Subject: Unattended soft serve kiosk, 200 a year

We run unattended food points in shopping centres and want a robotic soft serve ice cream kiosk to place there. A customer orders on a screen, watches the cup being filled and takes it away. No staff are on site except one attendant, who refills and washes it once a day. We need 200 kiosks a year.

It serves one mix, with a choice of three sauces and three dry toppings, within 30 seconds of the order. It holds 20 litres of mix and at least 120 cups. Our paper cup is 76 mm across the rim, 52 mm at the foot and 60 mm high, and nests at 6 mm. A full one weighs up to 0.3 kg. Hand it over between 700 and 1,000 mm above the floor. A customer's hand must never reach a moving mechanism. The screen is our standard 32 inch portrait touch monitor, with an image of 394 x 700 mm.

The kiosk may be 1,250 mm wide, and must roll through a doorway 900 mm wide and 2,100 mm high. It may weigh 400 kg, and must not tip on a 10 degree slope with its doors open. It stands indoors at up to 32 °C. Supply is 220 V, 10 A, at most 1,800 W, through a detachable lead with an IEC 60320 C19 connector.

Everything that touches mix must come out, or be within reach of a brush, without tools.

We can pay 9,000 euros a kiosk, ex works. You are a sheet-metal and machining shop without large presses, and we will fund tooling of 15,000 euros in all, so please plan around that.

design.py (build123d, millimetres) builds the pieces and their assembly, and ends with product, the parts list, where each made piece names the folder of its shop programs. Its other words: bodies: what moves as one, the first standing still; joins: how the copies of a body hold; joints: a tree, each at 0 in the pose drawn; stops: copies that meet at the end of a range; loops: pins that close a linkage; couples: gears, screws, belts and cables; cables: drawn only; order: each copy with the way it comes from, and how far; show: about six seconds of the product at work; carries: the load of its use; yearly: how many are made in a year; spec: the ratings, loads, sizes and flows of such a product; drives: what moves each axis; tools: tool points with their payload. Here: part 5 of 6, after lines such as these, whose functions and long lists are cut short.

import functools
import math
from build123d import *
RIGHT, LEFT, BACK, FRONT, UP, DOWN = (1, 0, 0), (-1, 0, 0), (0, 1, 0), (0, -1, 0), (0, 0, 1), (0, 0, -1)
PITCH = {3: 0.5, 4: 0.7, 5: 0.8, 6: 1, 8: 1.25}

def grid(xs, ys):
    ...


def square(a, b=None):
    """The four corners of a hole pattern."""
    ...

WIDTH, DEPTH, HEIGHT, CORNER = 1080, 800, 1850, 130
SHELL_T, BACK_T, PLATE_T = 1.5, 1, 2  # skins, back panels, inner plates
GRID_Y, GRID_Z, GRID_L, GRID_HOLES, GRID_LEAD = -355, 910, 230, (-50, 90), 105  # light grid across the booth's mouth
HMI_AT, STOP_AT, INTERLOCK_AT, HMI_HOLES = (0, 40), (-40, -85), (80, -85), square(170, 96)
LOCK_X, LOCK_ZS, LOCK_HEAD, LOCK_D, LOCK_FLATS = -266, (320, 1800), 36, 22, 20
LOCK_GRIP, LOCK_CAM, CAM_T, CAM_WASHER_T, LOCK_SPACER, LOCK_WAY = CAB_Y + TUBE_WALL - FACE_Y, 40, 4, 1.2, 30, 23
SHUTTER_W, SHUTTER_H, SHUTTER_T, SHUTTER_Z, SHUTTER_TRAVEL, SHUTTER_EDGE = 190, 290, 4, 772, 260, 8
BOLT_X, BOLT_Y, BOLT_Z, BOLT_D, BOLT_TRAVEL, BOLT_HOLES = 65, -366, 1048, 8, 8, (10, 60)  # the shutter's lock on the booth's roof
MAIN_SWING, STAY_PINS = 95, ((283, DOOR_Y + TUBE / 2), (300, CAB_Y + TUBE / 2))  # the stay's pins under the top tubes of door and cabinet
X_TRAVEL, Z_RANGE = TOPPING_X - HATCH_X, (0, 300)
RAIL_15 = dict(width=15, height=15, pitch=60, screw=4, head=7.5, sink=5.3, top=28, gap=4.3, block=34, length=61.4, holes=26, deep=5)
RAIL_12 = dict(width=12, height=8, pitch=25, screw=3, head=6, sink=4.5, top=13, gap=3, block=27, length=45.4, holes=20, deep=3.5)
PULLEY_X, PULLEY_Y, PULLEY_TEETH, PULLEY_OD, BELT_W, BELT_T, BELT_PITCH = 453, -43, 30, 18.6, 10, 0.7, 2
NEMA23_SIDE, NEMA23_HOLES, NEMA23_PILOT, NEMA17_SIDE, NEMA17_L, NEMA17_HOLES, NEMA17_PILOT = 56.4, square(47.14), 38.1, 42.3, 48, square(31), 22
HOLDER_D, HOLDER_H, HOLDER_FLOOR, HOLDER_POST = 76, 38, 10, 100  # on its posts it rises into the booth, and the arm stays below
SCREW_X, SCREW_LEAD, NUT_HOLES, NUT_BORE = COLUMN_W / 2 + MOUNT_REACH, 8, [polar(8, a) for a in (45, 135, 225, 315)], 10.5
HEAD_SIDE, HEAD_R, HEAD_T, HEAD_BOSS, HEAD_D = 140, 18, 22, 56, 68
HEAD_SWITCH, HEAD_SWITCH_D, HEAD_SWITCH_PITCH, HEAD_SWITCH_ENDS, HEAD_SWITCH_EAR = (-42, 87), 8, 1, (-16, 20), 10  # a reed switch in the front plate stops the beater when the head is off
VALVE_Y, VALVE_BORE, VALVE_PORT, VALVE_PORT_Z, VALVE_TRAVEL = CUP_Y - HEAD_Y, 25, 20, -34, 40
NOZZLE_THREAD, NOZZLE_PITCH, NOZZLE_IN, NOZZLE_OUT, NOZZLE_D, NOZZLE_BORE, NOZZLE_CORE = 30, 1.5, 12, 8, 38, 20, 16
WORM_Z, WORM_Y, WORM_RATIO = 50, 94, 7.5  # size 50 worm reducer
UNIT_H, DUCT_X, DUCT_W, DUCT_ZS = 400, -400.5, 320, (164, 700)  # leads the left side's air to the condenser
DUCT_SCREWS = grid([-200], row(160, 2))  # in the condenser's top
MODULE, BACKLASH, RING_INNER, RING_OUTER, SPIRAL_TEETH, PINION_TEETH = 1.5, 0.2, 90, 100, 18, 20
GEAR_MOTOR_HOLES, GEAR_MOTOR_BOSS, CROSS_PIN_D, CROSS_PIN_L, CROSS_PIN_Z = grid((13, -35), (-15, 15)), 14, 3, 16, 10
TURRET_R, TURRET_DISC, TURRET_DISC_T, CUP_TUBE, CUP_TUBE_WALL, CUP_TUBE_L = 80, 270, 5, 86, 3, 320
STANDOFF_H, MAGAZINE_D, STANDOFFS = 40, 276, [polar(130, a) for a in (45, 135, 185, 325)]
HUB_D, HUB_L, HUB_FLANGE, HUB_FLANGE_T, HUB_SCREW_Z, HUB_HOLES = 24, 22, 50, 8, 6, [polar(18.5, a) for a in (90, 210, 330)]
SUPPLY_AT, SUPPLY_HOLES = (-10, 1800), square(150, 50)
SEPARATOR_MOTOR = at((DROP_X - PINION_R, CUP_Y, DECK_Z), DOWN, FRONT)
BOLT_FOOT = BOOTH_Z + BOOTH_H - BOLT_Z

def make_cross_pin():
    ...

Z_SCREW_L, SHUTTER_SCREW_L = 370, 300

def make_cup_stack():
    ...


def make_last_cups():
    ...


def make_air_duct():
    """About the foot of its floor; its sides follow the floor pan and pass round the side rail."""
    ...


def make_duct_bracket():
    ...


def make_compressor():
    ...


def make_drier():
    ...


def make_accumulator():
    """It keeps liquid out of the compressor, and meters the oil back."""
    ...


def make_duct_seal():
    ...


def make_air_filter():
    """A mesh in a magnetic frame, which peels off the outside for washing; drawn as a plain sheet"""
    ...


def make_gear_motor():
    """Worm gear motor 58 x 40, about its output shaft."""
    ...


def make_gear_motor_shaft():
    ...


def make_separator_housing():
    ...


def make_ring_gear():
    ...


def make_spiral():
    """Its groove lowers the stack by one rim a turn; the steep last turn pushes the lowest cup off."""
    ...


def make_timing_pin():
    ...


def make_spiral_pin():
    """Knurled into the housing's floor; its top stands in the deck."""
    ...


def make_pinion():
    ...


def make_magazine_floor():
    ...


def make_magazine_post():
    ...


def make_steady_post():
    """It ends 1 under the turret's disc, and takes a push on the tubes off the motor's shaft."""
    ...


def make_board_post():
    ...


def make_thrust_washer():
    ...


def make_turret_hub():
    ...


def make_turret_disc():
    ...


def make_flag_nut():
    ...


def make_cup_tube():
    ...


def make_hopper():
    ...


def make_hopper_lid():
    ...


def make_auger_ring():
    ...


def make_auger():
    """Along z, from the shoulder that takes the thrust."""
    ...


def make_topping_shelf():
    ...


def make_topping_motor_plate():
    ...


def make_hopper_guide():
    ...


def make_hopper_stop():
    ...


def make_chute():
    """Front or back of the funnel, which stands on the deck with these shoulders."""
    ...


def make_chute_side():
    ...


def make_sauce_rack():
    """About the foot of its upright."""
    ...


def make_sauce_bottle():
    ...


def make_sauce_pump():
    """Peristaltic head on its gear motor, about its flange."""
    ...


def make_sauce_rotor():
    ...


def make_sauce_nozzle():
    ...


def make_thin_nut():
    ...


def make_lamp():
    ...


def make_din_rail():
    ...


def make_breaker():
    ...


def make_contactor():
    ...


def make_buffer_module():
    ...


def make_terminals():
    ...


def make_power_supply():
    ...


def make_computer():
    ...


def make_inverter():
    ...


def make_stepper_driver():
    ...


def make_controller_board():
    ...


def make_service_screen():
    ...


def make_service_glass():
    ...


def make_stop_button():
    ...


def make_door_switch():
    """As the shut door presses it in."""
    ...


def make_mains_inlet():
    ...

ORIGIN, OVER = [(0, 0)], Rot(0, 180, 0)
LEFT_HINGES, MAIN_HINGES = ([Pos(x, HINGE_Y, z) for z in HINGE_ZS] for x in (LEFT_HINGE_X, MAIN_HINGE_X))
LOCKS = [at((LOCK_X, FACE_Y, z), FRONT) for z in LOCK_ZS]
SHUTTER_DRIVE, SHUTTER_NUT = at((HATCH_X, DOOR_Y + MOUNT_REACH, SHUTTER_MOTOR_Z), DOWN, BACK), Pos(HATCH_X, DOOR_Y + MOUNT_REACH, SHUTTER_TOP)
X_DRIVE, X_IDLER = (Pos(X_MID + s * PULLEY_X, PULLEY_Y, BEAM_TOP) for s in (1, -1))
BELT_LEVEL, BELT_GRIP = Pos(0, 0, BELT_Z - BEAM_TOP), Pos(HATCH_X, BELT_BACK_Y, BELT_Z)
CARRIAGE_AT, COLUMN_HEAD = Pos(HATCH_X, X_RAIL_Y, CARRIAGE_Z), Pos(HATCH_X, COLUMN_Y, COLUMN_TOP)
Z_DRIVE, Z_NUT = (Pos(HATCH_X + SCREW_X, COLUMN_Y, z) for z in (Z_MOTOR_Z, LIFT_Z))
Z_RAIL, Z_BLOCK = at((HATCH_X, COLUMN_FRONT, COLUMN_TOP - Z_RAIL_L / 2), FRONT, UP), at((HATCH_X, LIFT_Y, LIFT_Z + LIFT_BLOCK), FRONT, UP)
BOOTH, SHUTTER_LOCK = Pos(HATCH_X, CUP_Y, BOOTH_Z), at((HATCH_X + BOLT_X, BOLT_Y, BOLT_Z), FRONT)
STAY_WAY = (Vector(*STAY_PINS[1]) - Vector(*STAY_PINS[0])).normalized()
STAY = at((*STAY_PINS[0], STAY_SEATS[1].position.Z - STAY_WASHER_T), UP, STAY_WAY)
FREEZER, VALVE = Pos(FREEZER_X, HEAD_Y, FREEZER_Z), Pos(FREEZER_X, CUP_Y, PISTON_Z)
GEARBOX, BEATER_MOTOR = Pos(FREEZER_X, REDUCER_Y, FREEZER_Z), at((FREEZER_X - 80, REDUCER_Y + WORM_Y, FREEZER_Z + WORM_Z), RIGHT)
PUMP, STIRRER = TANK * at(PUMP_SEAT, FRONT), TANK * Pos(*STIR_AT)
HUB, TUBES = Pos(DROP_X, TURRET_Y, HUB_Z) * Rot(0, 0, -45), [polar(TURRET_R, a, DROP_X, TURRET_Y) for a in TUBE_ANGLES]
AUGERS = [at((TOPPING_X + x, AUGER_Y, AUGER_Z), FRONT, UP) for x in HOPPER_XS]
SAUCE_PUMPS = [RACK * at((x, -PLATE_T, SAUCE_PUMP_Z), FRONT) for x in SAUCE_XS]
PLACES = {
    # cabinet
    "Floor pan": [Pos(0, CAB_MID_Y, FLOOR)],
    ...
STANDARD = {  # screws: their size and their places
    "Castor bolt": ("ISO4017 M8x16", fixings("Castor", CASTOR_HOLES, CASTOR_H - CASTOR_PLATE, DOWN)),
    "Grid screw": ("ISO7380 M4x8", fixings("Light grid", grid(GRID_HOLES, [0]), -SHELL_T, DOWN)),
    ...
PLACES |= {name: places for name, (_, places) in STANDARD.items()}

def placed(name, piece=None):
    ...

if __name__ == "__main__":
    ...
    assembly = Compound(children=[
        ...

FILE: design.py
        *placed("Compressor", make_compressor()),  # Compressor
        *placed("Drier", make_drier()),  # Drier
        *placed("Accumulator", make_accumulator()),  # Accumulator
        *placed("Duct seal", make_duct_seal()),  # Duct seal
        *placed("Air filter", make_air_filter()),  # Air filter
        *placed("Air duct", make_air_duct()),  # Air duct
        *placed("Duct bracket", make_duct_bracket()),  # Duct bracket
        *placed("Separator housing", make_separator_housing()),  # Separator housing
        *placed("Ring gear", make_ring_gear()),  # Ring gear
        *placed("Spiral", make_spiral()),  # Spiral
        *placed("Timing pin", make_timing_pin()),  # Timing pin
        *placed("Spiral pin", make_spiral_pin()),  # Spiral pin
        *placed("Pinion", make_pinion()),  # Pinion
        *placed("Gear motor", make_gear_motor()),  # Gear motor
        *placed("Gear motor shaft", make_gear_motor_shaft()),  # Gear motor shaft
        *placed("Cross pin", make_cross_pin()),  # Cross pin
        *placed("Magazine post", make_magazine_post()),  # Magazine post
        *placed("Magazine floor", make_magazine_floor()),  # Magazine floor
        *placed("Steady post", make_steady_post()),  # Steady post
        *placed("Thrust washer", make_thrust_washer()),  # Thrust washer
        *placed("Turret hub", make_turret_hub()),  # Turret hub
        *placed("Turret disc", make_turret_disc()),  # Turret disc
        *placed("Flag nut", make_flag_nut()),  # Flag nut
        *placed("Cup tube", make_cup_tube()),  # Cup tube
        *placed("Cup stack", make_cup_stack()),  # Cup stack
        *placed("Last cups", make_last_cups()),  # Last cups
        *placed("Topping shelf", make_topping_shelf()),  # Topping shelf
        *placed("Topping motor plate", make_topping_motor_plate()),  # Topping motor plate
        *placed("Hopper guide", make_hopper_guide()),  # Hopper guide
        *placed("Hopper stop", make_hopper_stop()),  # Hopper stop
        *placed("Chute", make_chute()),  # Chute
        *placed("Chute side", make_chute_side()),  # Chute side
        *placed("Hopper", make_hopper()),  # Hopper
        *placed("Hopper lid", make_hopper_lid()),  # Hopper lid
        *placed("Auger", make_auger()),  # Auger
        *placed("Auger ring", make_auger_ring()),  # Auger ring
        *placed("Sauce rack", make_sauce_rack()),  # Sauce rack
        *placed("Sauce bottle", make_sauce_bottle()),  # Sauce bottle
        *placed("Sauce pump", make_sauce_pump()),  # Sauce pump
        *placed("Sauce rotor", make_sauce_rotor()),  # Sauce rotor
        *placed("Sauce nozzle", make_sauce_nozzle()),  # Sauce nozzle
        *placed("Thin nut", make_thin_nut()),  # Thin nut
        *placed("UV lamp", make_lamp()),  # UV lamp
        *placed("Chamber light", make_lamp()),  # Chamber light
        *placed("DIN rail", make_din_rail()),  # DIN rail
        *placed("Breaker", make_breaker()),  # Breaker
        *placed("Contactor", make_contactor()),  # Contactor
        *placed("Buffer module", make_buffer_module()),  # Buffer module
        *placed("Terminals", make_terminals()),  # Terminals
        *placed("Power supply", make_power_supply()),  # Power supply
        *placed("Computer", make_computer()),  # Computer
        *placed("Inverter", make_inverter()),  # Inverter
        *placed("Stepper driver", make_stepper_driver()),  # Stepper driver
        *placed("Board post", make_board_post()),  # Board post
        *placed("Controller board", make_controller_board()),  # Controller board
        *placed("Service screen", make_service_screen()),  # Service screen
        *placed("Service glass", make_service_glass()),  # Service glass
        *placed("Stop button", make_stop_button()),  # Stop button
        *placed("Door switch", make_door_switch()),  # Door switch
        *placed("Mains inlet", make_mains_inlet()),  # Mains inlet
        *placed("Castor bolt"),  # Castor bolt
        *placed("Grid screw"),  # Grid screw
        *placed("Bolt case screw"),  # Bolt case screw
        *placed("Wall screw"),  # Wall screw
        *placed("Back screw"),  # Back screw
        *placed("Inlet screw"),  # Inlet screw
        *placed("Left panel screw"),  # Left panel screw
        *placed("Main panel screw"),  # Main panel screw
        *placed("Monitor screw"),  # Monitor screw
        *placed("Cam screw"),  # Cam screw
        *placed("Guide screw"),  # Guide screw
        *placed("Yoke screw"),  # Yoke screw
        *placed("Shutter nut screw"),  # Shutter nut screw
        *placed("Shutter mount screw"),  # Shutter mount screw
        *placed("Shutter motor screw"),  # Shutter motor screw
        *placed("Beam bolt"),  # Beam bolt
        *placed("X rail screw"),  # X rail screw
        *placed("End plate screw"),  # End plate screw
        *placed("X motor screw"),  # X motor screw
        *placed("Pulley set screw"),  # Pulley set screw
        *placed("Idler screw"),  # Idler screw
        *placed("Trough screw"),  # Trough screw
        *placed("Carriage screw"),  # Carriage screw
        *placed("Bracket screw"),  # Bracket screw
        *placed("Clamp screw"),  # Clamp screw
        *placed("Column screw"),  # Column screw
        *placed("Cap screw"),  # Cap screw
        *placed("Z rail screw"),  # Z rail screw
        *placed("Z mount screw"),  # Z mount screw
        *placed("Z motor screw"),  # Z motor screw
        *placed("Z nut screw"),  # Z nut screw
        *placed("Lift screw"),  # Lift screw
        *placed("Arm screw"),  # Arm screw
        *placed("Holder screw"),  # Holder screw
        *placed("Case screw"),  # Case screw
        *placed("Gearbox bolt"),  # Gearbox bolt
        *placed("Stud"),  # Stud
        *placed("Fork screw"),  # Fork screw
        *placed("Pivot screw"),  # Pivot screw
        *placed("Tank screw"),  # Tank screw
        *placed("Knob screw"),  # Knob screw
        *placed("Pump screw"),  # Pump screw
        *placed("Agitator motor screw"),  # Agitator motor screw
        *placed("Agitator screw"),  # Agitator screw
        *placed("Deck unit screw"),  # Deck unit screw
        *placed("Duct screw"),  # Duct screw
        *placed("Condenser bolt"),  # Condenser bolt
        *placed("Housing screw"),  # Housing screw
        *placed("Separator motor screw"),  # Separator motor screw
        *placed("Turret motor screw"),  # Turret motor screw
        *placed("Hub set screw"),  # Hub set screw
        *placed("Disc screw"),  # Disc screw
        *placed("Index flag"),  # Index flag
        *placed("Shelf screw"),  # Shelf screw
        *placed("Auger motor screw"),  # Auger motor screw
        *placed("Rack screw"),  # Rack screw
        *placed("Sauce pump screw"),  # Sauce pump screw
        *placed("Lamp screw"),  # Lamp screw
        *placed("DIN rail screw"),  # DIN rail screw
        *placed("Supply screw"),  # Supply screw
        *placed("Computer screw"),  # Computer screw
        *placed("Drive screw"),  # Drive screw
        *placed("Board screw"),  # Board screw
        *placed("Cover screw"),  # Cover screw
        *placed("Screen screw"),  # Screen screw
    ])


# The product


def copies(*names):
    """Copy names: "Sill" is every sill, ("Sill", 1, 3) two of them, "@lift" a group."""
    found = []
    for name in names:
        name, *numbers = (name,) if isinstance(name, str) else name
        found += [name] if name.startswith("@") else [f"{name}-{k}" for k in numbers or range(1, len(PLACES[name]) + 1)]
    return found


def made(material, finish, *names, **more):
    return {name: {"folder": name.lower().replace(" ", "_"), "material": material, "finish": finish, **more} for name in names}


def bought(what, material, finish, grams, *names, **more):
    return {name: {"bought": what, "material": material, "finish": finish, "grams": grams, **more} for name in names}


def thread(male, d, start, end, points=ORIGIN, pitch=None):
    """Threads along z, at each point of a pattern."""
    return [{"male": male, "d": d, "pitch": pitch or PITCH[d], "from": [x, y, start], "to": [x, y, end]} for x, y in points]


STEEL, SHEET, STAINLESS, ALUMINIUM, ACETAL = "mild steel S235", "steel DC01", "stainless steel 304", "aluminium 6061-T6", "acetal (POM)"
BLACK, WHITE, BLUE, PISTACHIO, CREAM = "#141414 paint", "#f3f3ef paint", "#8ea3d4 paint", "#e6ebb4 paint", "#eef0cc paint"
ANODISED, BRUSHED, WHITE_PLASTIC, GREY_PLASTIC = "aluminium", "stainless steel", "white plastic", "light grey plastic"

Z_SET, SHUTTER_SET = (f"lead screw stepper NEMA 17 x 48, 2 A, 0.55 N m, with Tr8 x {SCREW_LEAD} x {length} screw and nut{more}" for length, more in ((Z_SCREW_L, ", and power-off brake 24 V 4 W, 0.25 N m"), (SHUTTER_SCREW_L, "")))
WORM_SET = "soft serve worm gearbox size 50, 7.5:1, square socket 16, with motor IEC 80, 230 V 750 W 1400 rpm"
GEAR_MOTOR, X_MOTOR = "worm gear motor 58 x 40, 24 V 1.2 A, 1 N m at 60 rpm", "stepper motor NEMA 23 x 56, 2.8 A, 1.2 N m"
CONDENSING_UNIT, MONITOR, SERVICE_SCREEN = "inverter condensing unit R404A 220 V 700 W, with hot gas valve, suction accumulator, pressure switches and overheat cut-out", "open-frame touch monitor 32 inch, 24 V 45 W", "panel touch screen 7 inch, 24 V 6 W"
CASTOR, LOCK, PUSH_ROD = "swivel castor with brake, 75 x 32 nylon, plate 100 x 85, 103 high, 200 kg", "quarter-turn cabinet lock M22, grip 64", "linear actuator 24 V 1.5 A, 400 N, 20 mm/s, 40 stroke, with end switches"
SAUCE_PUMP, IDLER = "peristaltic pump with gear motor, 24 V 0.4 A, 200 rpm", "idler pulley 2GT, 30 teeth, with ball bearings and sleeve"
SHUTTER_BOLT = "guard-locking solenoid bolt 24 V 0.4 A, spring-locked, 8 stroke, with positively driven contacts"
WET_SCREWS = ("Stud", "Pivot screw", "Fork screw", "Holder screw", "Arm screw", "Knob screw", "Housing screw", "Lamp screw", "Hub set screw", "Disc screw", "Case screw", "Grid screw", "Bolt case screw")
PANEL_THREAD = dict(d=LOCK_D, pitch=1.5)

PIECES = {
    **made(STEEL, BLACK, "Sill", "Nut pad", "Castor pad", "Front bow", "Rear bow", "Side rail", "Cross rail", "Tank rail", "Back rail", "Stay boss", "Mullion", "Left door frame", "Main door frame", "Stile"),
    **made(SHEET, BLACK, "Floor pan", "Roof", "Side panel", "Deck", "Pickup hood", "Service plate", "Electrical plate", "Upper back panel", "Lower back panel", "Condensate tray", "Air duct", "Duct bracket", "Switch plate"),
    **made(SHEET, BLACK, "Booth side", "Box end", "Box cover", "Inlet plate", "Tray runner"),
    **made(STEEL, "zinc steel", "Door stay"),
    **made(SHEET, BLUE, "Left skin", "Main skin", "Shutter sill"),
    **made(SHEET, PISTACHIO, "Left panel", "Bottom panel"),
    **made(STEEL, PISTACHIO, "Left rim", "Bottom rim", "Weld bush", "Lock spacer"),
    **made(SHEET, CREAM, "Right panel"),
    **made(STEEL, CREAM, "Right rim"),
    **made(SHEET, WHITE, "Top panel"),
    **made(STEEL, WHITE, "Top rim"),
    **made(SHEET, "#55524f paint", "Slotted wall", "Hatch wall"),
    **made(SHEET, "zinc steel", "Shutter yoke", "Motor plate", "Idler plate", "Belt bracket", "Chain bracket", "Chain trough", "Screw mount", "Column cap"),
    **made("acrylic", WHITE_PLASTIC, "Bezel"),
    **made("acrylic", "#eedb45 plastic", "Hatch rim"),
    **made("acrylic", "#cddf9a plastic", "Shutter"),
    **made("acrylic", "clear", "Turret disc", "Cup tube", "Hopper lid"),
    **made(ALUMINIUM, ANODISED, "X beam", "Carriage plate", "Belt clamp", "Column", "Lift block", "Turret hub"),
    **made(ACETAL, WHITE_PLASTIC, "Shutter guide", "Cup holder", "Blade", "Piston", "Separator housing", "Auger"),
    **made(ACETAL, WHITE_PLASTIC, "Head", threads=[{"male": False, "d": NOZZLE_THREAD, "pitch": NOZZLE_PITCH, "from": [0, -HEAD_SIDE / 2, -VALVE_Y], "to": [0, NOZZLE_IN + 1 - HEAD_SIDE / 2, -VALVE_Y]}]),
    **made(ACETAL, WHITE_PLASTIC, "Nozzle", threads=thread(True, NOZZLE_THREAD, 3, NOZZLE_IN, pitch=NOZZLE_PITCH)),
    **made("PA12", WHITE_PLASTIC, "Ring gear", "Spiral", "Pinion"),
    **made("PP", "#e8ecea plastic", "Hopper"),
    **made(STAINLESS, BRUSHED, "Arm", "Barrel", "Evaporator jacket", "Port tube", "Front plate", "Rear plate", "Freezer case", "Beater shaft", "Spider", "Blade bar", "Pusher helix", "Push rod fork"),
    **made(STAINLESS, BRUSHED, "Tank", "Tank end", "Tank jacket", "Tank lid", "Magazine floor", "Topping shelf", "Topping motor plate", "Hopper guide", "Hopper stop", "Chute", "Chute side", "Sauce rack"),
    **made(STAINLESS, BRUSHED, "Freezer tray", "Feed tube", "Pump boss", "Stand tube", "Agitator shaft", "Agitator plate", "Paddle"),
    **made(STAINLESS, BRUSHED, "Sauce nozzle", threads=thread(True, 8, -PLATE_T, -12)),
    **made("copper", "copper", "Tank coil"),
    **made("FR4", "green", "Controller board"),
    **{name: {"bought": size, **({"material": STAINLESS} if name in WET_SCREWS else {})} for name, (size, _) in STANDARD.items()},
    **{name: {"bought": size} for name, size in (("Thin nut", "ISO4035 M8"), ("Plate nut", "ISO4032 M5"), ("Clinch nut", "CLINCH M5"), ("Small clinch nut", "CLINCH M4"), ("Board post", "STANDOFF M3x12"), ("Pivot nut", "ISO7040 M6"))},
    "Head ring": {"bought": "ORING 106x4", "material": "silicone"},
    "Piston ring": {"bought": "ORING 19x3", "material": "silicone"},
    "Auger ring": {"bought": "ORING 15x2", "material": "silicone"},
    "Cross pin": {"bought": "ISO2338 3x16", "material": STAINLESS},
    **{name: {"bought": size} for name, size in (("Rail dowel", "ISO2338 4x10"), ("Carriage dowel", "ISO2338 8x16"), ("Flag nut", "ISO4032 M4"), ("Stay washer", "NYLON M8"), ("Wave washer", "DIN137 M8"))},
    **bought("shoulder screw 8 x 10, M6, ISO 7379, 12.9", "steel", "blackened steel", 11, "Stay screw", threads=thread(True, 6, -2.6, -11)),
    **bought("detent pin 6 x 30 with ring, stainless, 17 kN double shear", STAINLESS, "steel", 12, "Pull pin"),
    **bought("safety light grid, sender or receiver, 24 V, 14 mm beams, 220 high", "aluminium", BLACK, 90, "Light grid", threads=thread(False, 4, 0, 8, grid(GRID_HOLES, [0]))),
    **bought(SHUTTER_BOLT, "zinc", "zinc", 190, "Shutter lock", threads=[{"male": False, "d": 4, "pitch": PITCH[4], "from": [0, BOLT_FOOT, -z], "to": [0, BOLT_FOOT + 8, -z]} for z in BOLT_HOLES]),
    **bought(SHUTTER_BOLT, STAINLESS, "steel", 45, "Shutter bolt"),
    **bought("self-adhesive hinged inspection flap 50 x 60, splash-proof", "PC", "clear", 20, "Cover flap"),
    **bought(CASTOR, "aluminium", WHITE, 700, "Castor"),
    **bought(CASTOR, "PA6", "black plastic", 150, "Castor wheel"),
    **bought("weld-on hinge 60 with knurled drive-in pin", "steel", BLACK, 28, "Left hinge foot", "Left hinge pin", "Left hinge eye"),
    **bought("weld-on lift-off hinge 60, right", "steel", BLACK, 34, "Main hinge foot", "Main hinge eye"),
    **bought(LOCK, "zinc", "chrome", 110, "Lock", threads=thread(True, start=0, end=-30, **PANEL_THREAD)),
    **bought(LOCK, "zinc", "chrome", 75, "Lock plug", threads=thread(False, 5, 0.2 - CAM_T - LOCK_GRIP, 10.2 - CAM_T - LOCK_GRIP)),
    **bought("ramped lock cam 40 x 4, square 8", "steel", "zinc steel", 23, "Lock cam"),
    **bought("large washer ISO 7093 M5", "steel", "zinc steel", 1.5, "Cam washer"),
    **bought("panel nut M22 x 1.5", "brass", "nickel", 10, "Panel nut", threads=thread(False, start=0, end=5, **PANEL_THREAD)),
    **bought("self-adhesive hollow EPDM foam strip 7 x 19, 50 N a metre", "foam", "black rubber", 110, "Door gasket"),
    **bought("double-sided EPDM foam glazing tape 12 x 7", "foam", "black rubber", 20, "Window gasket"),
    **bought("self-adhesive EPDM foam tape 10 x 1.5", "foam", "black rubber", 5, "Screen gasket"),
    **bought("PVC edge trim 6 x 7", "PVC", WHITE_PLASTIC, 45, "Window trim"),
    **bought("self-adhesive hollow silicone strip 4 x 8", "silicone", "grey rubber", 5, "Soft edge"),
    **bought("rubber edge grommet 124 x 30", "rubber", "black rubber", 6, "Grommet"),
    **bought("toughened glass 5 mm, cut to size", "glass", "clear", 3200, "Window"),
    **bought("neon-flex LED strip 10 x 13, 24 V 8 W", "silicone", "#f0dc55 plastic", 120, "Top light", "Bottom light"),
    **bought(MONITOR, "steel", BLACK, 9000, "Monitor"),
    **bought(MONITOR, "glass", "#f8eeee plastic", 2300, "Touch glass"),
    **bought("gastronorm pan GN 2/4-100", STAINLESS, BRUSHED, 950, "Drip pan"),
    **bought("gastronorm pan GN 1/6-65", STAINLESS, BRUSHED, 250, "Hatch pan"),
    **bought("profile rail size 15 x 820 with block", "steel", "steel", 1180, "X rail"),
    **bought("profile rail size 15 x 820 with block", "steel", "steel", 180, "X block", threads=thread(False, 4, 0, -RAIL_15["deep"], square(RAIL_15["holes"]))),
    **bought("miniature profile rail size 12 x 360 with block", "steel", "steel", 230, "Z rail"),
    **bought("miniature profile rail size 12 x 360 with block", "steel", "steel", 54, "Z block", threads=thread(False, 3, 0, -RAIL_12["deep"], square(RAIL_12["holes"]))),
    **bought(X_MOTOR, "steel", BLACK, 520, "X motor"),
    **bought(X_MOTOR, "steel", "steel", 190, "X rotor"),
    **bought("timing pulley 2GT, 30 teeth, bore 8", "aluminium", ANODISED, 12, "Pulley", threads=[{"male": False, "d": 4, "pitch": PITCH[4], "from": [9, 0, -9.5], "to": [4, 0, -9.5]}]),
    **bought(IDLER, "aluminium", ANODISED, 10, "Idler"),
    **bought(IDLER, STAINLESS, "steel", 8, "Idler sleeve"),
    **bought("timing belt 2GT x 10, 1872 long", "rubber", "black rubber", 25, "Belt"),
    **{name: piece for which, what, grams in (("Z", Z_SET, 460), ("Shutter", SHUTTER_SET, 280)) for name, piece in {
        **bought(what, "steel", BLACK, grams, f"{which} motor", threads=thread(False, 3, 0, -4.5, NEMA17_HOLES)),
        **bought(what, "steel", "steel", 220, f"{which} spindle"),
        **bought(what, "brass", "brass", 12, f"{which} nut"),
    }.items()},
    **bought("flanged plain bush 8 x 10 x 6", ACETAL, "grey plastic", 1, "Spindle bush"),
    **bought("rubber buffer 10 x 10, stud M4", "rubber", "black rubber", 2, "X buffer", "Z buffer", "Shutter buffer", threads=thread(True, 4, 0, -3)),
    **bought("diffuse photoelectric sensor M5, 24 V, NPN", STAINLESS, "steel", 3, "X sensor", "Z sensor", "Shutter sensor", "Magazine sensor", threads=thread(True, 5, 0, -PLATE_T, pitch=0.5)),
    **bought("diffuse photoelectric sensor M5, wash-down, 24 V, NPN", STAINLESS, "steel", 4, "Cup sensor", threads=thread(True, 5, 0, -HOLDER_FLOOR, pitch=0.5)),
    **bought("inductive sensor M5, flush, range 2.5, 24 V, NPN", STAINLESS, "steel", 3, "Turn sensor", "Index sensor", threads=thread(True, 5, 0, -PLATE_T, pitch=0.5)),
    **bought("paper cup 76 x 60", "card", "white paper", 4, "Cup", prop=True),
    **bought("sleeve of 40 paper cups", "card", "white paper", 160, "Cup stack", prop=True),
    **bought("seven paper cups", "card", "white paper", 28, "Last cups", prop=True),
    **bought("two-part polyurethane foam resin, 0.2 kg shot", "foam", "#e8d9a0 plastic", 200, "Barrel foam"),
    **bought("two-part polyurethane foam resin, 0.45 kg shot", "foam", "#e8d9a0 plastic", 450, "Tank foam"),
    **bought("NTC probe 10k, 6 x 35", STAINLESS, "steel", 8, "Probe"),
    **bought("NTC immersion probe 10k, M8, with silicone washer", STAINLESS, "steel", 20, "Mix probe", threads=thread(True, 8, 0, -28)),
    **bought("push-fit union 12 with EPDM O-rings, food grade, 10 bar", ACETAL, GREY_PLASTIC, 15, "Feed union"),
    **bought("closed-cell EPDM foam sleeve 30 x 13", "foam", "black rubber", 12, "Feed sleeve"),
    **bought("self-adhesive closed-cell EPDM foam sheet 13, cut to size", "foam", "black rubber", 120, "Lid foam"),
    **bought("plain bush 14 x 16 x 12, food grade", ACETAL, "grey plastic", 1, "Stand bush"),
    **bought("weld-on threaded bush M5, 10 x 28", STAINLESS, BRUSHED, 15, "Agitator post", threads=thread(False, 5, 0, 12)),
    **bought("optical level switch M8 with silicone washer, 24 V, NPN", STAINLESS, "steel", 15, "Level switch", threads=thread(True, 8, 0, -28)),
    **bought("hygienic bellows face seal 25 with carbon ring, FKM, 6 bar, 22 long when free", "rubber FKM", "black rubber", 25, "Shaft seal"),
    **bought(WORM_SET, "aluminium", "grey paint", 3000, "Gearbox"),
    **bought(WORM_SET, "phosphor bronze", "bronze", 1200, "Worm wheel"),
    **bought(WORM_SET, "aluminium", "grey paint", 7000, "Beater motor"),
    **bought(WORM_SET, "steel", "steel", 3000, "Beater rotor"),
    **bought("rod magnet N42H 10 x 15, sealed in a stainless can, knurled to 10.3", STAINLESS, "steel", 9, "Head magnet"),
    **bought("magnetic interlock switch M8 x 1, reed, wash-down, shuts at 3 mT and opens under 2, 24 V 0.5 A", STAINLESS, "steel", 10, "Head switch", threads=thread(True, HEAD_SWITCH_D, 0, HEAD_SWITCH_ENDS[0], pitch=HEAD_SWITCH_PITCH)),
    **bought("tall hand nut M8", STAINLESS, BRUSHED, 90, "Hand nut", threads=thread(False, 8, 0, 26)),
    **bought(PUSH_ROD, "aluminium", ANODISED, 620, "Push rod case"),
    **bought(PUSH_ROD, STAINLESS, BRUSHED, 80, "Push rod"),
    **bought("mushroom knob 32, M5", "bakelite", "black plastic", 12, "Knob", threads=thread(False, 5, 0, 12)),
    **bought("aerating gear pump head for mix with relief valve and pipes, 2 L/min, 2 bar", STAINLESS, BRUSHED, 800, "Mix pump"),
    **bought("pump gear motor with magnetic coupling, 24 V 2.5 A", "steel", BLACK, 700, "Pump drive"),
    **bought("knurled thumb screw M5 x 40", STAINLESS, BRUSHED, 19, "Thumb screw", threads=thread(True, 5, -20, -40)),
    **bought("evaporator pressure regulator R404A with foot, set to 4.6 bar", "brass", "brass", 400, "Pressure regulator"),
    **bought("twin refrigerant solenoid valve with orifices and hot gas inlet, 24 V 0.4 A each", "brass", "brass", 700, "Refrigerant valves"),
    **bought(CONDENSING_UNIT, "steel", BLACK, 14000, "Condenser", threads=thread(False, 4, UNIT_H, UNIT_H - 9, DUCT_SCREWS)),
    **bought(CONDENSING_UNIT, "steel", BLACK, 17500, "Compressor"),
    **bought(CONDENSING_UNIT, "copper", "copper", 120, "Drier"),
    **bought(CONDENSING_UNIT, "steel", BLACK, 700, "Accumulator"),
    **bought(CONDENSING_UNIT, "foam", "grey plastic", 10, "Duct seal"),
    **bought("washable mesh filter in a frame of magnet strip, 330 x 380", "PVC", "black plastic", 110, "Air filter"),
    **bought(GEAR_MOTOR, "zinc", "zinc", 320, "Gear motor", threads=thread(False, 4, 0, -7, GEAR_MOTOR_HOLES)),
    **bought(GEAR_MOTOR, "steel", "steel", 40, "Gear motor shaft"),
    **bought("hexagon standoff M5 x 40, male-female", STAINLESS, BRUSHED, 17, "Magazine post", threads=thread(True, 5, 0, -7) + thread(False, 5, STANDOFF_H, STANDOFF_H - 11)),
    **bought("hexagon standoff M5 x 22, male-female", STAINLESS, BRUSHED, 9, "Steady post", threads=thread(True, 5, 0, -7) + thread(False, 5, HUB_L, HUB_L - 11)),
    **bought("hexagon standoff M5 x 100, male-female", STAINLESS, BRUSHED, 43, "Holder post", threads=thread(True, 5, 0, -HOLDER_FLOOR) + thread(False, 5, HOLDER_POST, HOLDER_POST - 11)),
    **bought("grooved pin ISO 8740 3 x 8, zinc-plated steel, knurled to 3.2", STEEL, "zinc steel", 0.4, "Timing pin"),
    **bought("pin 6 x 40, one end knurled to 6.3", STAINLESS, "steel", 9, "Spiral pin"),
    **bought("PTFE washer 8.4 x 24 x 1", "PTFE", WHITE_PLASTIC, 1, "Thrust washer"),
    **bought("sauce bottle 1.5 L", "HDPE", "#e8ecea plastic", 100, "Sauce bottle"),
    **bought(SAUCE_PUMP, "PC", "dark grey plastic", 190, "Sauce pump"),
    **bought(SAUCE_PUMP, ACETAL, WHITE_PLASTIC, 15, "Sauce rotor"),
    **bought("UV-C LED bar 24 V 6 W", "aluminium", ANODISED, 70, "UV lamp"),
    **bought("LED light bar 24 V 6 W", "aluminium", ANODISED, 70, "Chamber light"),
    **bought("mounting rail 35 x 7.5 x 300", "steel", "zinc steel", 98, "DIN rail"),
    **bought("residual-current circuit breaker with overcurrent trip, 2 pole, 230 V 32 A, 30 mA", "PC", GREY_PLASTIC, 220, "Breaker"),
    **bought("modular contactor 4 pole 25 A, coil 24 V", "PC", GREY_PLASTIC, 230, "Contactor"),
    **bought("capacitor buffer module 24 V 10 A, 1 kJ, with mains-failure contact", "aluminium", ANODISED, 550, "Buffer module"),
    **bought("terminal block, 12 ways, with earth terminal and fuses 12.5 A, 10 A and 5 A", "PA6", "grey plastic", 150, "Terminals"),
    **bought("enclosed power supply 230 V to 24 V 14.6 A, 350 W, with terminal cover", "aluminium", ANODISED, 760, "Power supply", threads=thread(False, 4, 0, 5, SUPPLY_HOLES)),
    **bought("fanless computer with modem, 24 V 20 W", "aluminium", BLACK, 1100, "Computer"),
    **bought("frequency inverter 230 V 750 W", "PC", "dark grey plastic", 1000, "Inverter"),
    **bought("stepper driver 24 V 4.2 A", "aluminium", BLACK, 230, "Stepper driver"),
    **bought(SERVICE_SCREEN, "ABS", GREY_PLASTIC, 520, "Service screen", threads=thread(False, 4, 0, 8, HMI_HOLES)),
    **bought(SERVICE_SCREEN, "glass", "#20262c plastic", 40, "Service glass"),
    **bought("emergency stop button 22 mm, 24 V 6 A", "PC", "red plastic", 50, "Stop button", threads=thread(True, start=0, end=-12, **PANEL_THREAD)),
    **bought("door interlock switch 22 mm, plunger with 6 overtravel and pull-out service position, 24 V 6 A", "PC", "black plastic", 35, "Door switch", threads=thread(True, start=0, end=-12, **PANEL_THREAD)),
    **bought("earth weld stud M5 x 10 with ring lug and serrated nut", "steel", "zinc steel", 5, "Earth stud"),
    **bought("snap bush 8, bore 5.5", "PA6", "black plastic", 0.3, "Snap bush"),
    **bought("mains inlet IEC 60320 C20 with terminal cover, 250 V 16 A", "PA6", "black plastic", 30, "Mains inlet"),
}

LEFT_BUSHES, RIGHT_BUSHES, TOP_BUSHES, BOTTOM_BUSHES = ("Weld bush", *range(1, 7)), ("Weld bush", *range(7, 13)), ("Weld bush", 13, 14), ("Weld bush", 15, 16)
PANEL_BUSHES = {"Left": LEFT_BUSHES, "Right": RIGHT_BUSHES, "Top": TOP_BUSHES, "Bottom": BOTTOM_BUSHES}
LOW_BOWS, HIGH_BOWS = ([("Front bow", k), ("Rear bow", k)] for k in (1, 2))

BODIES = {
    "cabinet": copies("Floor pan"),
    "carriage": copies("X block", "Carriage plate", "Carriage dowel", ("Rail dowel", 3, 4), "Carriage screw", "Belt bracket", "Belt clamp", "Clamp screw", "Chain bracket", "Bracket screw", "Column", "Column screw", "Z rail", "Z rail screw", ("Screw mount", 1), "Z mount screw", "Z motor", "Z motor screw", "Z buffer", "Z sensor", "Column cap", "Cap screw", "Spindle bush"),
    "lift": copies("Z block", "Lift block", "Lift screw", "Z nut", "Z nut screw", "Arm", "Arm screw", "Holder post", "Cup holder", "Holder screw", "Cup sensor", "Cup"),
    "x rotor": copies("X rotor", "Pulley", "Pulley set screw"),
    "idler": copies("Idler"),
    "z spindle": copies("Z spindle"),
    "piston": copies("Piston", "Piston ring", "Pull pin", "Push rod"),
    "beater": copies("Beater shaft", "Spider", "Blade bar", "Blade", "Pusher helix", "Shaft seal", "Worm wheel"),
    "agitator": copies(("Gear motor shaft", 6), ("Cross pin", 4), "Agitator shaft", "Paddle"),
    "beater rotor": copies("Beater rotor"),
    "pinion": copies(("Gear motor shaft", 1), "Pinion"),
    "ring gear": copies("Ring gear"),
    "spiral 1": copies(("Spiral", 1), "Timing pin"),
    **{f"spiral {k}": copies(("Spiral", k)) for k in range(2, 6)},
    "turret": copies(("Gear motor shaft", 2), "Turret hub", "Hub set screw", "Turret disc", "Disc screw", "Index flag", "Flag nut", "Cup tube"),
    **{f"cups {k}": copies(("Cup stack", k)) for k in (1, 2, 3)},
    **{f"auger {k}": copies(("Gear motor shaft", k + 2), ("Auger", k), ("Cross pin", k), ("Auger ring", k)) for k in (1, 2, 3)},
    **{f"sauce rotor {k}": copies(("Sauce rotor", k)) for k in (1, 2, 3)},
    "left door": copies("Left door frame", "Left skin", "Left panel", "Left rim", LEFT_BUSHES, "Lock spacer", ("Earth stud", 2), "Left panel screw", "Left hinge eye", "Hatch rim", "Lock", ("Panel nut", 1, 2), "Shutter sill", "Shutter guide", "Guide screw", ("Screw mount", 2), "Shutter mount screw", "Shutter motor", "Shutter motor screw", "Shutter buffer", "Shutter sensor"),
    "shutter": copies("Shutter", "Soft edge", "Shutter yoke", "Yoke screw", "Shutter nut", "Shutter nut screw"),
    "shutter spindle": copies("Shutter spindle"),
    "shutter bolt": copies("Shutter bolt"),
    **{f"lock {k}": copies(("Lock plug", k), ("Lock cam", k), ("Cam washer", k), ("Cam screw", k)) for k in (1, 2)},
    "main door": copies("Main door frame", "Stile", "Main skin", "Right panel", "Top panel", "Bottom panel", "Right rim", "Top rim", "Bottom rim", RIGHT_BUSHES, TOP_BUSHES, BOTTOM_BUSHES, ("Earth stud", 3), "Snap bush", "Main panel screw", "Main hinge eye", "Top light", "Bottom light", "Window trim", "Window gasket", "Window", "Bezel", "Screen gasket", "Monitor", "Touch glass", "Monitor screw", ("Stay boss", 1), ("Stay screw", 1)),
    "stay": copies("Door stay"),
    **{f"wheel {k}": copies(("Castor wheel", k)) for k in range(1, 5)},
}


def joined(how, first, *others):
    return [[a, b, how] for a in copies(first) for b in copies(*others)]


def paired(how, first, second):
    return [[a, b, how] for a, b in zip(copies(first), copies(second))]


JOINS = [
    *joined("weld", "Floor pan", "Sill", "Castor pad", "Tray runner", *LOW_BOWS), *joined("weld", "Sill", *LOW_BOWS),
    *(pair for k in (1, 2, 3) for pair in joined("weld", ("Sill", k), ("Nut pad", 3 * k - 2, 3 * k - 1, 3 * k))),
    *(pair for low, high in zip(LOW_BOWS, HIGH_BOWS) for pair in joined("weld", low, high)),
    *joined("weld", ("Side rail", 1, 2, 3, 4), *LOW_BOWS), *joined("weld", ("Side rail", 5, 6, 7, 8), *HIGH_BOWS),
    *joined("weld", ("Cross rail", 1), ("Side rail", 1, 2)), *joined("weld", ("Cross rail", 2, 3, 4), ("Side rail", 3, 4)), *joined("weld", "Tank rail", ("Side rail", 5, 6)),
    *joined("weld", "Deck", ("Side rail", 3, 4), ("Cross rail", 2, 3, 4), "Pickup hood", "Booth side"), *joined("weld", "Pickup hood", "Booth side"), *joined("weld", "Mullion", "Front bow", "Service plate", "Switch plate"),
    *joined("weld", "Service plate", ("Front bow", 2)), *joined("weld", "Electrical plate", ("Rear bow", 2), "Box end"), *paired("glue", "Cover flap", "Box cover"),
    *joined("weld", "Back rail", "Rear bow"), *joined("weld", "Inlet plate", ("Rear bow", 1)), *joined("weld", ("Stay boss", 1), "Main door frame"), *joined("weld", ("Stay boss", 2), ("Front bow", 2)),
    *joined("rests", "Condensate tray", "Tray runner"), *joined("rests", "Hatch pan", ("Sill", 1)), *joined("magnet", "Air filter", ("Side panel", 1)),
    *([f"Earth stud-{k}", f"{sheet}-1", "weld"] for k, sheet in enumerate(("Electrical plate", "Left skin", "Main skin", "Upper back panel", "Lower back panel"), 1)),
    *joined("press", "Electrical plate", "Board post"), *joined("weld", "Air duct", "Duct bracket"), *joined("weld", "Left panel", "Lock spacer"), *joined("weld", "Front plate", "Stud"),
    *joined("weld", "Side panel", *LOW_BOWS, *HIGH_BOWS), *joined("weld", "Roof", *HIGH_BOWS),
    *(pair for hinge in ("Left hinge foot", "Main hinge foot") for pair in joined("weld", (hinge, 1, 2), ("Front bow", 1)) + joined("weld", (hinge, 3, 4), ("Front bow", 2))),
    *paired("press", "Left hinge pin", "Left hinge foot"), *joined("glue", "Door gasket", "Front bow"), *joined("press", "Deck", "Clinch nut", "Small clinch nut"), *joined("rests", "Drip pan", ("Sill", 2, 3)),
    *joined("press", "Deck", ("Grommet", 1, 2)), *joined("press", "Electrical plate", ("Grommet", 3, 4)), *joined("press", "Snap bush", "Main skin"),  # these are not tight in their holes, but catch behind the sheet
    *joined("weld", "Left door frame", "Left skin", "Left hinge eye"), *joined("weld", "Left skin", "Shutter sill"),
    *joined("weld", "Main door frame", "Main skin", "Stile", "Main hinge eye"), *joined("weld", "Stile", "Main skin"),
    *(pair for which, bushes in PANEL_BUSHES.items() for part in (f"{which} rim", bushes) for pair in joined("weld", part, f"{which} panel")),
    *joined("glue", "Main skin", "Top light", "Bottom light", ("Window gasket", 2)), *joined("glue", "Right panel", "Bezel", "Screen gasket", "Window trim", ("Window gasket", 1)),
    *joined("glue", "Window", "Window gasket"), *joined("glue", "Left panel", "Hatch rim"), *joined("glue", "Shutter", "Soft edge"),
    *joined("press", "Spindle bush", "Column cap"), *joined("rests", "Cup", "Cup holder"),
    *joined("press", "X beam", ("Rail dowel", 1, 2)), *joined("press", "Column", ("Rail dowel", 3, 4)), *joined("press", "Carriage plate", "Carriage dowel"),
    *joined("weld", "Barrel", "Evaporator jacket", "Front plate", "Rear plate", ("Port tube", 3)), *joined("weld", "Evaporator jacket", ("Port tube", 1, 2)),
    *joined("weld", "Freezer case", "Front plate", "Rear plate"), *joined("weld", "Freezer tray", ("Port tube", 4)), *joined("rests", "Feed sleeve", "Freezer case"),
    *joined("glue", "Barrel foam", "Freezer case", "Probe"), *joined("glue", "Tank foam", "Tank"),  # no glue: the foam sticks to them as it rises
    *joined("weld", "Spider", "Beater shaft"), *joined("weld", "Blade bar", ("Spider", 3, 4)), *joined("weld", "Pusher helix", ("Spider", 1, 2)),
    *joined("press", "Shaft seal", "Beater shaft"), *joined("snap", "Pull pin", "Piston"),
    *joined("weld", "Tank", "Tank end", "Tank jacket", "Feed tube", "Stand tube", "Pump boss", "Agitator post"), *joined("solder", "Tank coil", "Tank", "Feed tube"), *joined("rests", "Tank lid", "Tank"), *joined("glue", "Lid foam", "Tank lid"),
    *joined("press", "Stand bush", "Stand tube"), *joined("rests", "Paddle", "Agitator shaft"), *paired("press", "Cross pin", ("Gear motor shaft", 3, 4, 5, 6)),
    *joined("press", "Head magnet", "Head"), *joined("press", "Timing pin", ("Spiral", 1)),
    *joined("press", "Spiral pin", "Separator housing"), *joined("glue", "Cup tube", "Turret disc"),
    *joined("press", "Pinion", ("Gear motor shaft", 1)),  # only a push fit: the flat drives it and the housing's ledge keeps it on
    *joined("weld", "Topping shelf", "Topping motor plate", "Hopper guide", "Hopper stop"), *joined("weld", "Chute", "Chute side"), *joined("rests", "Chute", "Deck"), *joined("rests", "Hopper", "Topping shelf"), *paired("rests", "Hopper lid", "Hopper"),
    *joined("rests", "Sauce bottle", "Sauce rack"), *joined("snap", "DIN rail", "Breaker", "Contactor", "Terminals", "Buffer module"),
    *joined("press", "Head ring", "Head"), *joined("press", "Piston ring", "Piston"), *paired("press", "Auger ring", "Auger"),  # the O-rings are only stretched into their grooves, and come out for washing
    *joined("glue", "Service glass", "Service screen"),
]


def joint(name, kind, on_body, moves, place, axis, **more):
    return {"name": name, "type": kind, "on": on_body, "moves": moves, "at": list(place.position), "axis": list(axis), **more}


def rotor(body, on_body, place, axis=UP):
    return joint(body, "hinge", on_body, body, place, axis)


# Each castor also swivels and has a brake, which have no joints
UNLOCKED = {"lock 1": 90, "lock 2": 90}
JOINTS = [
    joint("x", "slide", "cabinet", "carriage", CARRIAGE_AT, RIGHT, range=[0, X_TRAVEL]),
    joint("z", "slide", "carriage", "lift", Z_BLOCK, UP, range=list(Z_RANGE)),
    joint("valve", "slide", "cabinet", "piston", VALVE, UP, range=[0, VALVE_TRAVEL]),
    rotor("x rotor", "cabinet", X_DRIVE), rotor("idler", "cabinet", X_IDLER * BELT_LEVEL), rotor("z spindle", "carriage", Z_DRIVE),
    rotor("beater", "cabinet", FREEZER, BACK), rotor("beater rotor", "cabinet", BEATER_MOTOR, RIGHT),
    joint("separator", "hinge", "cabinet", "pinion", SEPARATOR_MOTOR, UP), rotor("ring gear", "cabinet", PLACES["Ring gear"][0]),
    *(rotor(f"spiral {k}", "cabinet", place) for k, place in enumerate(PLACES["Spiral"], 1)),
    rotor("turret", "cabinet", HUB), rotor("agitator", "cabinet", STIRRER),
    *(joint(f"cups {k}", "slide", "turret", f"cups {k}", place, UP, range=[0, CUP_TUBE_L + 10], loose=True) for k, place in enumerate(PLACES["Cup stack"], 1)),  # a stack also drops into the separator when its tube stands over it
    *(rotor(f"auger {k}", "cabinet", place, BACK) for k, place in enumerate(AUGERS, 1)),
    *(rotor(f"sauce rotor {k}", "cabinet", place, BACK) for k, place in enumerate(SAUCE_PUMPS, 1)),
    joint("left door", "hinge", "cabinet", "left door", LEFT_HINGES[0], DOWN, range=[0, 193], after=UNLOCKED, holds_by="hand"),
    joint("main door", "hinge", "cabinet", "main door", MAIN_HINGES[0], UP, range=[0, MAIN_SWING], after={**UNLOCKED, "left door": 90}, holds_by=copies(("Stay washer", 2), "Door stay")),
    rotor("stay", "main door", STAY),
    *(joint(f"lock {k}", "hinge", "left door", f"lock {k}", place, BACK, range=[0, 90], holds_by=copies(("Lock plug", k), ("Lock", k))) for k, place in enumerate(LOCKS, 1)),
    joint("shutter", "slide", "left door", "shutter", SHUTTER_NUT, UP, range=[0, SHUTTER_TRAVEL], after={"shutter bolt": BOLT_TRAVEL}), rotor("shutter spindle", "left door", SHUTTER_DRIVE),
    joint("shutter bolt", "slide", "cabinet", "shutter bolt", SHUTTER_LOCK, BACK, range=[0, BOLT_TRAVEL]),
    *(rotor(f"wheel {k}", "cabinet", place, RIGHT) for k, place in enumerate(PLACES["Castor wheel"], 1)),
]

STOPS = [{"joint": name, "at": value, "between": copies(*pair)} for name, value, *pair in (
    ("x", 0, "X block", ("X buffer", 1)), ("x", X_TRAVEL, "X block", ("X buffer", 2)),
    ("z", Z_RANGE[0], "Lift block", ("Z buffer", 1)), ("z", Z_RANGE[1], "Lift block", ("Z buffer", 2)),
    ("shutter", 0, "Soft edge", "Shutter sill"), ("shutter", SHUTTER_TRAVEL, "Shutter yoke", "Shutter buffer"),
    ("valve", 0, "Piston", "Nozzle"), ("valve", VALVE_TRAVEL, "Push rod", "Push rod case"),
    ("left door", 0, "Left skin", "Stile"), ("main door", 0, "Main door frame", "Door gasket"), ("main door", MAIN_SWING, "Door stay", ("Stay screw", 2)),
    ("shutter bolt", 0, "Shutter bolt", "Shutter lock"), ("shutter bolt", BOLT_TRAVEL, "Shutter bolt", "Shutter lock"),
)]

LOOPS = [{"between": ["stay", "cabinet"], "at": [*STAY_PINS[1], STAY.position.Z], "axis": list(UP), "type": "slot", "along": list(STAY_WAY)}]

COUPLES = [
    {"follows": "x rotor", "drive": "x", "ratio": 360 / (PULLEY_TEETH * BELT_PITCH), "between": copies("Pulley", "Belt clamp"), "belt": "Belt-1"},  # the clamp is no wheel: it grips the belt's front run
    {"follows": "idler", "drive": "x rotor", "between": copies("Idler", "Pulley"), "belt": "Belt-1"},
    *({"follows": f"{which.lower()} spindle", "drive": which.lower(), "ratio": -360 / SCREW_LEAD, "between": copies(f"{which} spindle", f"{which} nut"), "starts": 4, "unit": True} for which in ("Z", "Shutter")),
    {"follows": "beater rotor", "drive": "beater", "ratio": WORM_RATIO, "between": copies("Beater rotor", "Worm wheel"), "unit": True},
    {"follows": "ring gear", "drive": "separator", "ratio": -PINION_TEETH / RING_OUTER, "between": copies("Ring gear", "Pinion")},
    *({"follows": f"spiral {k}", "drive": "ring gear", "ratio": RING_INNER / SPIRAL_TEETH, "between": copies(("Spiral", k), "Ring gear")} for k in range(1, 6)),
]

DRIVES = [{"joint": name, "by": copies(fixed, moving), "rated": rated, "peak": peak, "speed": speed, **({"brake": True} if name == "z" else {})} for name, fixed, moving, rated, peak, speed in (
    ("x", "X motor", "X rotor", 40, 110, 400), ("z", "Z motor", "Z spindle", 60, 200, 120), ("shutter", "Shutter motor", "Shutter spindle", 45, 60, 100),
    ("valve", "Push rod case", "Push rod", 400, 500, 20), ("beater", "Beater motor", "Beater rotor", 33, 50, 1120),
    ("separator", ("Gear motor", 1), ("Gear motor shaft", 1), 1, 2.5, 360), ("turret", ("Gear motor", 2), ("Gear motor shaft", 2), 1, 2.5, 60),
    ("agitator", ("Gear motor", 6), ("Gear motor shaft", 6), 1, 2.5, 360), ("shutter bolt", "Shutter lock", "Shutter bolt", 8, 15, 80),
    *((f"auger {k}", ("Gear motor", k + 2), ("Gear motor shaft", k + 2), 1, 2.5, 360) for k in (1, 2, 3)),
    *((f"sauce rotor {k}", ("Sauce pump", k), ("Sauce rotor", k), 0.1, 0.25, 1200) for k in (1, 2, 3)),
)]


def put(*names, way=None, travel=60, **more):
    return [{"put": copies(*names), **({"from": list(way), "travel": travel} if way else {}), **more}]


def fasten(*names, then=()):
    """Screws, studs and sensors go in along their own axes, one step for each way; then: the moves on from there, to the outside."""
    steps = {}
    for copy in copies(*names):
        name, number = copy.rsplit("-", 1)
        way = tuple(round(v, 4) + 0 for v in PLACES[name][int(number) - 1].z_axis.direction)
        travel = (float(STANDARD[name][0].split("x")[-1]) if name in STANDARD else 8) + 2
        steps.setdefault((name, way), {"put": [], **({"path": [[v * travel for v in way], *then]} if then else {"from": list(way), "travel": travel})})["put"].append(copy)
    return list(steps.values())


def group(name, *steps):
    return [{"group": name, "steps": [step for part in steps for step in part]}]


def raised_panel(which, *more):
    return group(f"{which.lower()} panel", put(f"{which} panel"), put(f"{which} rim", PANEL_BUSHES[which], way=BACK), *more)


def up_and_out(up, aside=0):
    """A way out of the open front."""
    return [move for move in ([0, 0, up], [aside, 0, 0], [0, -DEPTH, 0]) if any(move)]


PAST_MULLION = [[0, -150, 0], *up_and_out(0, 380)]
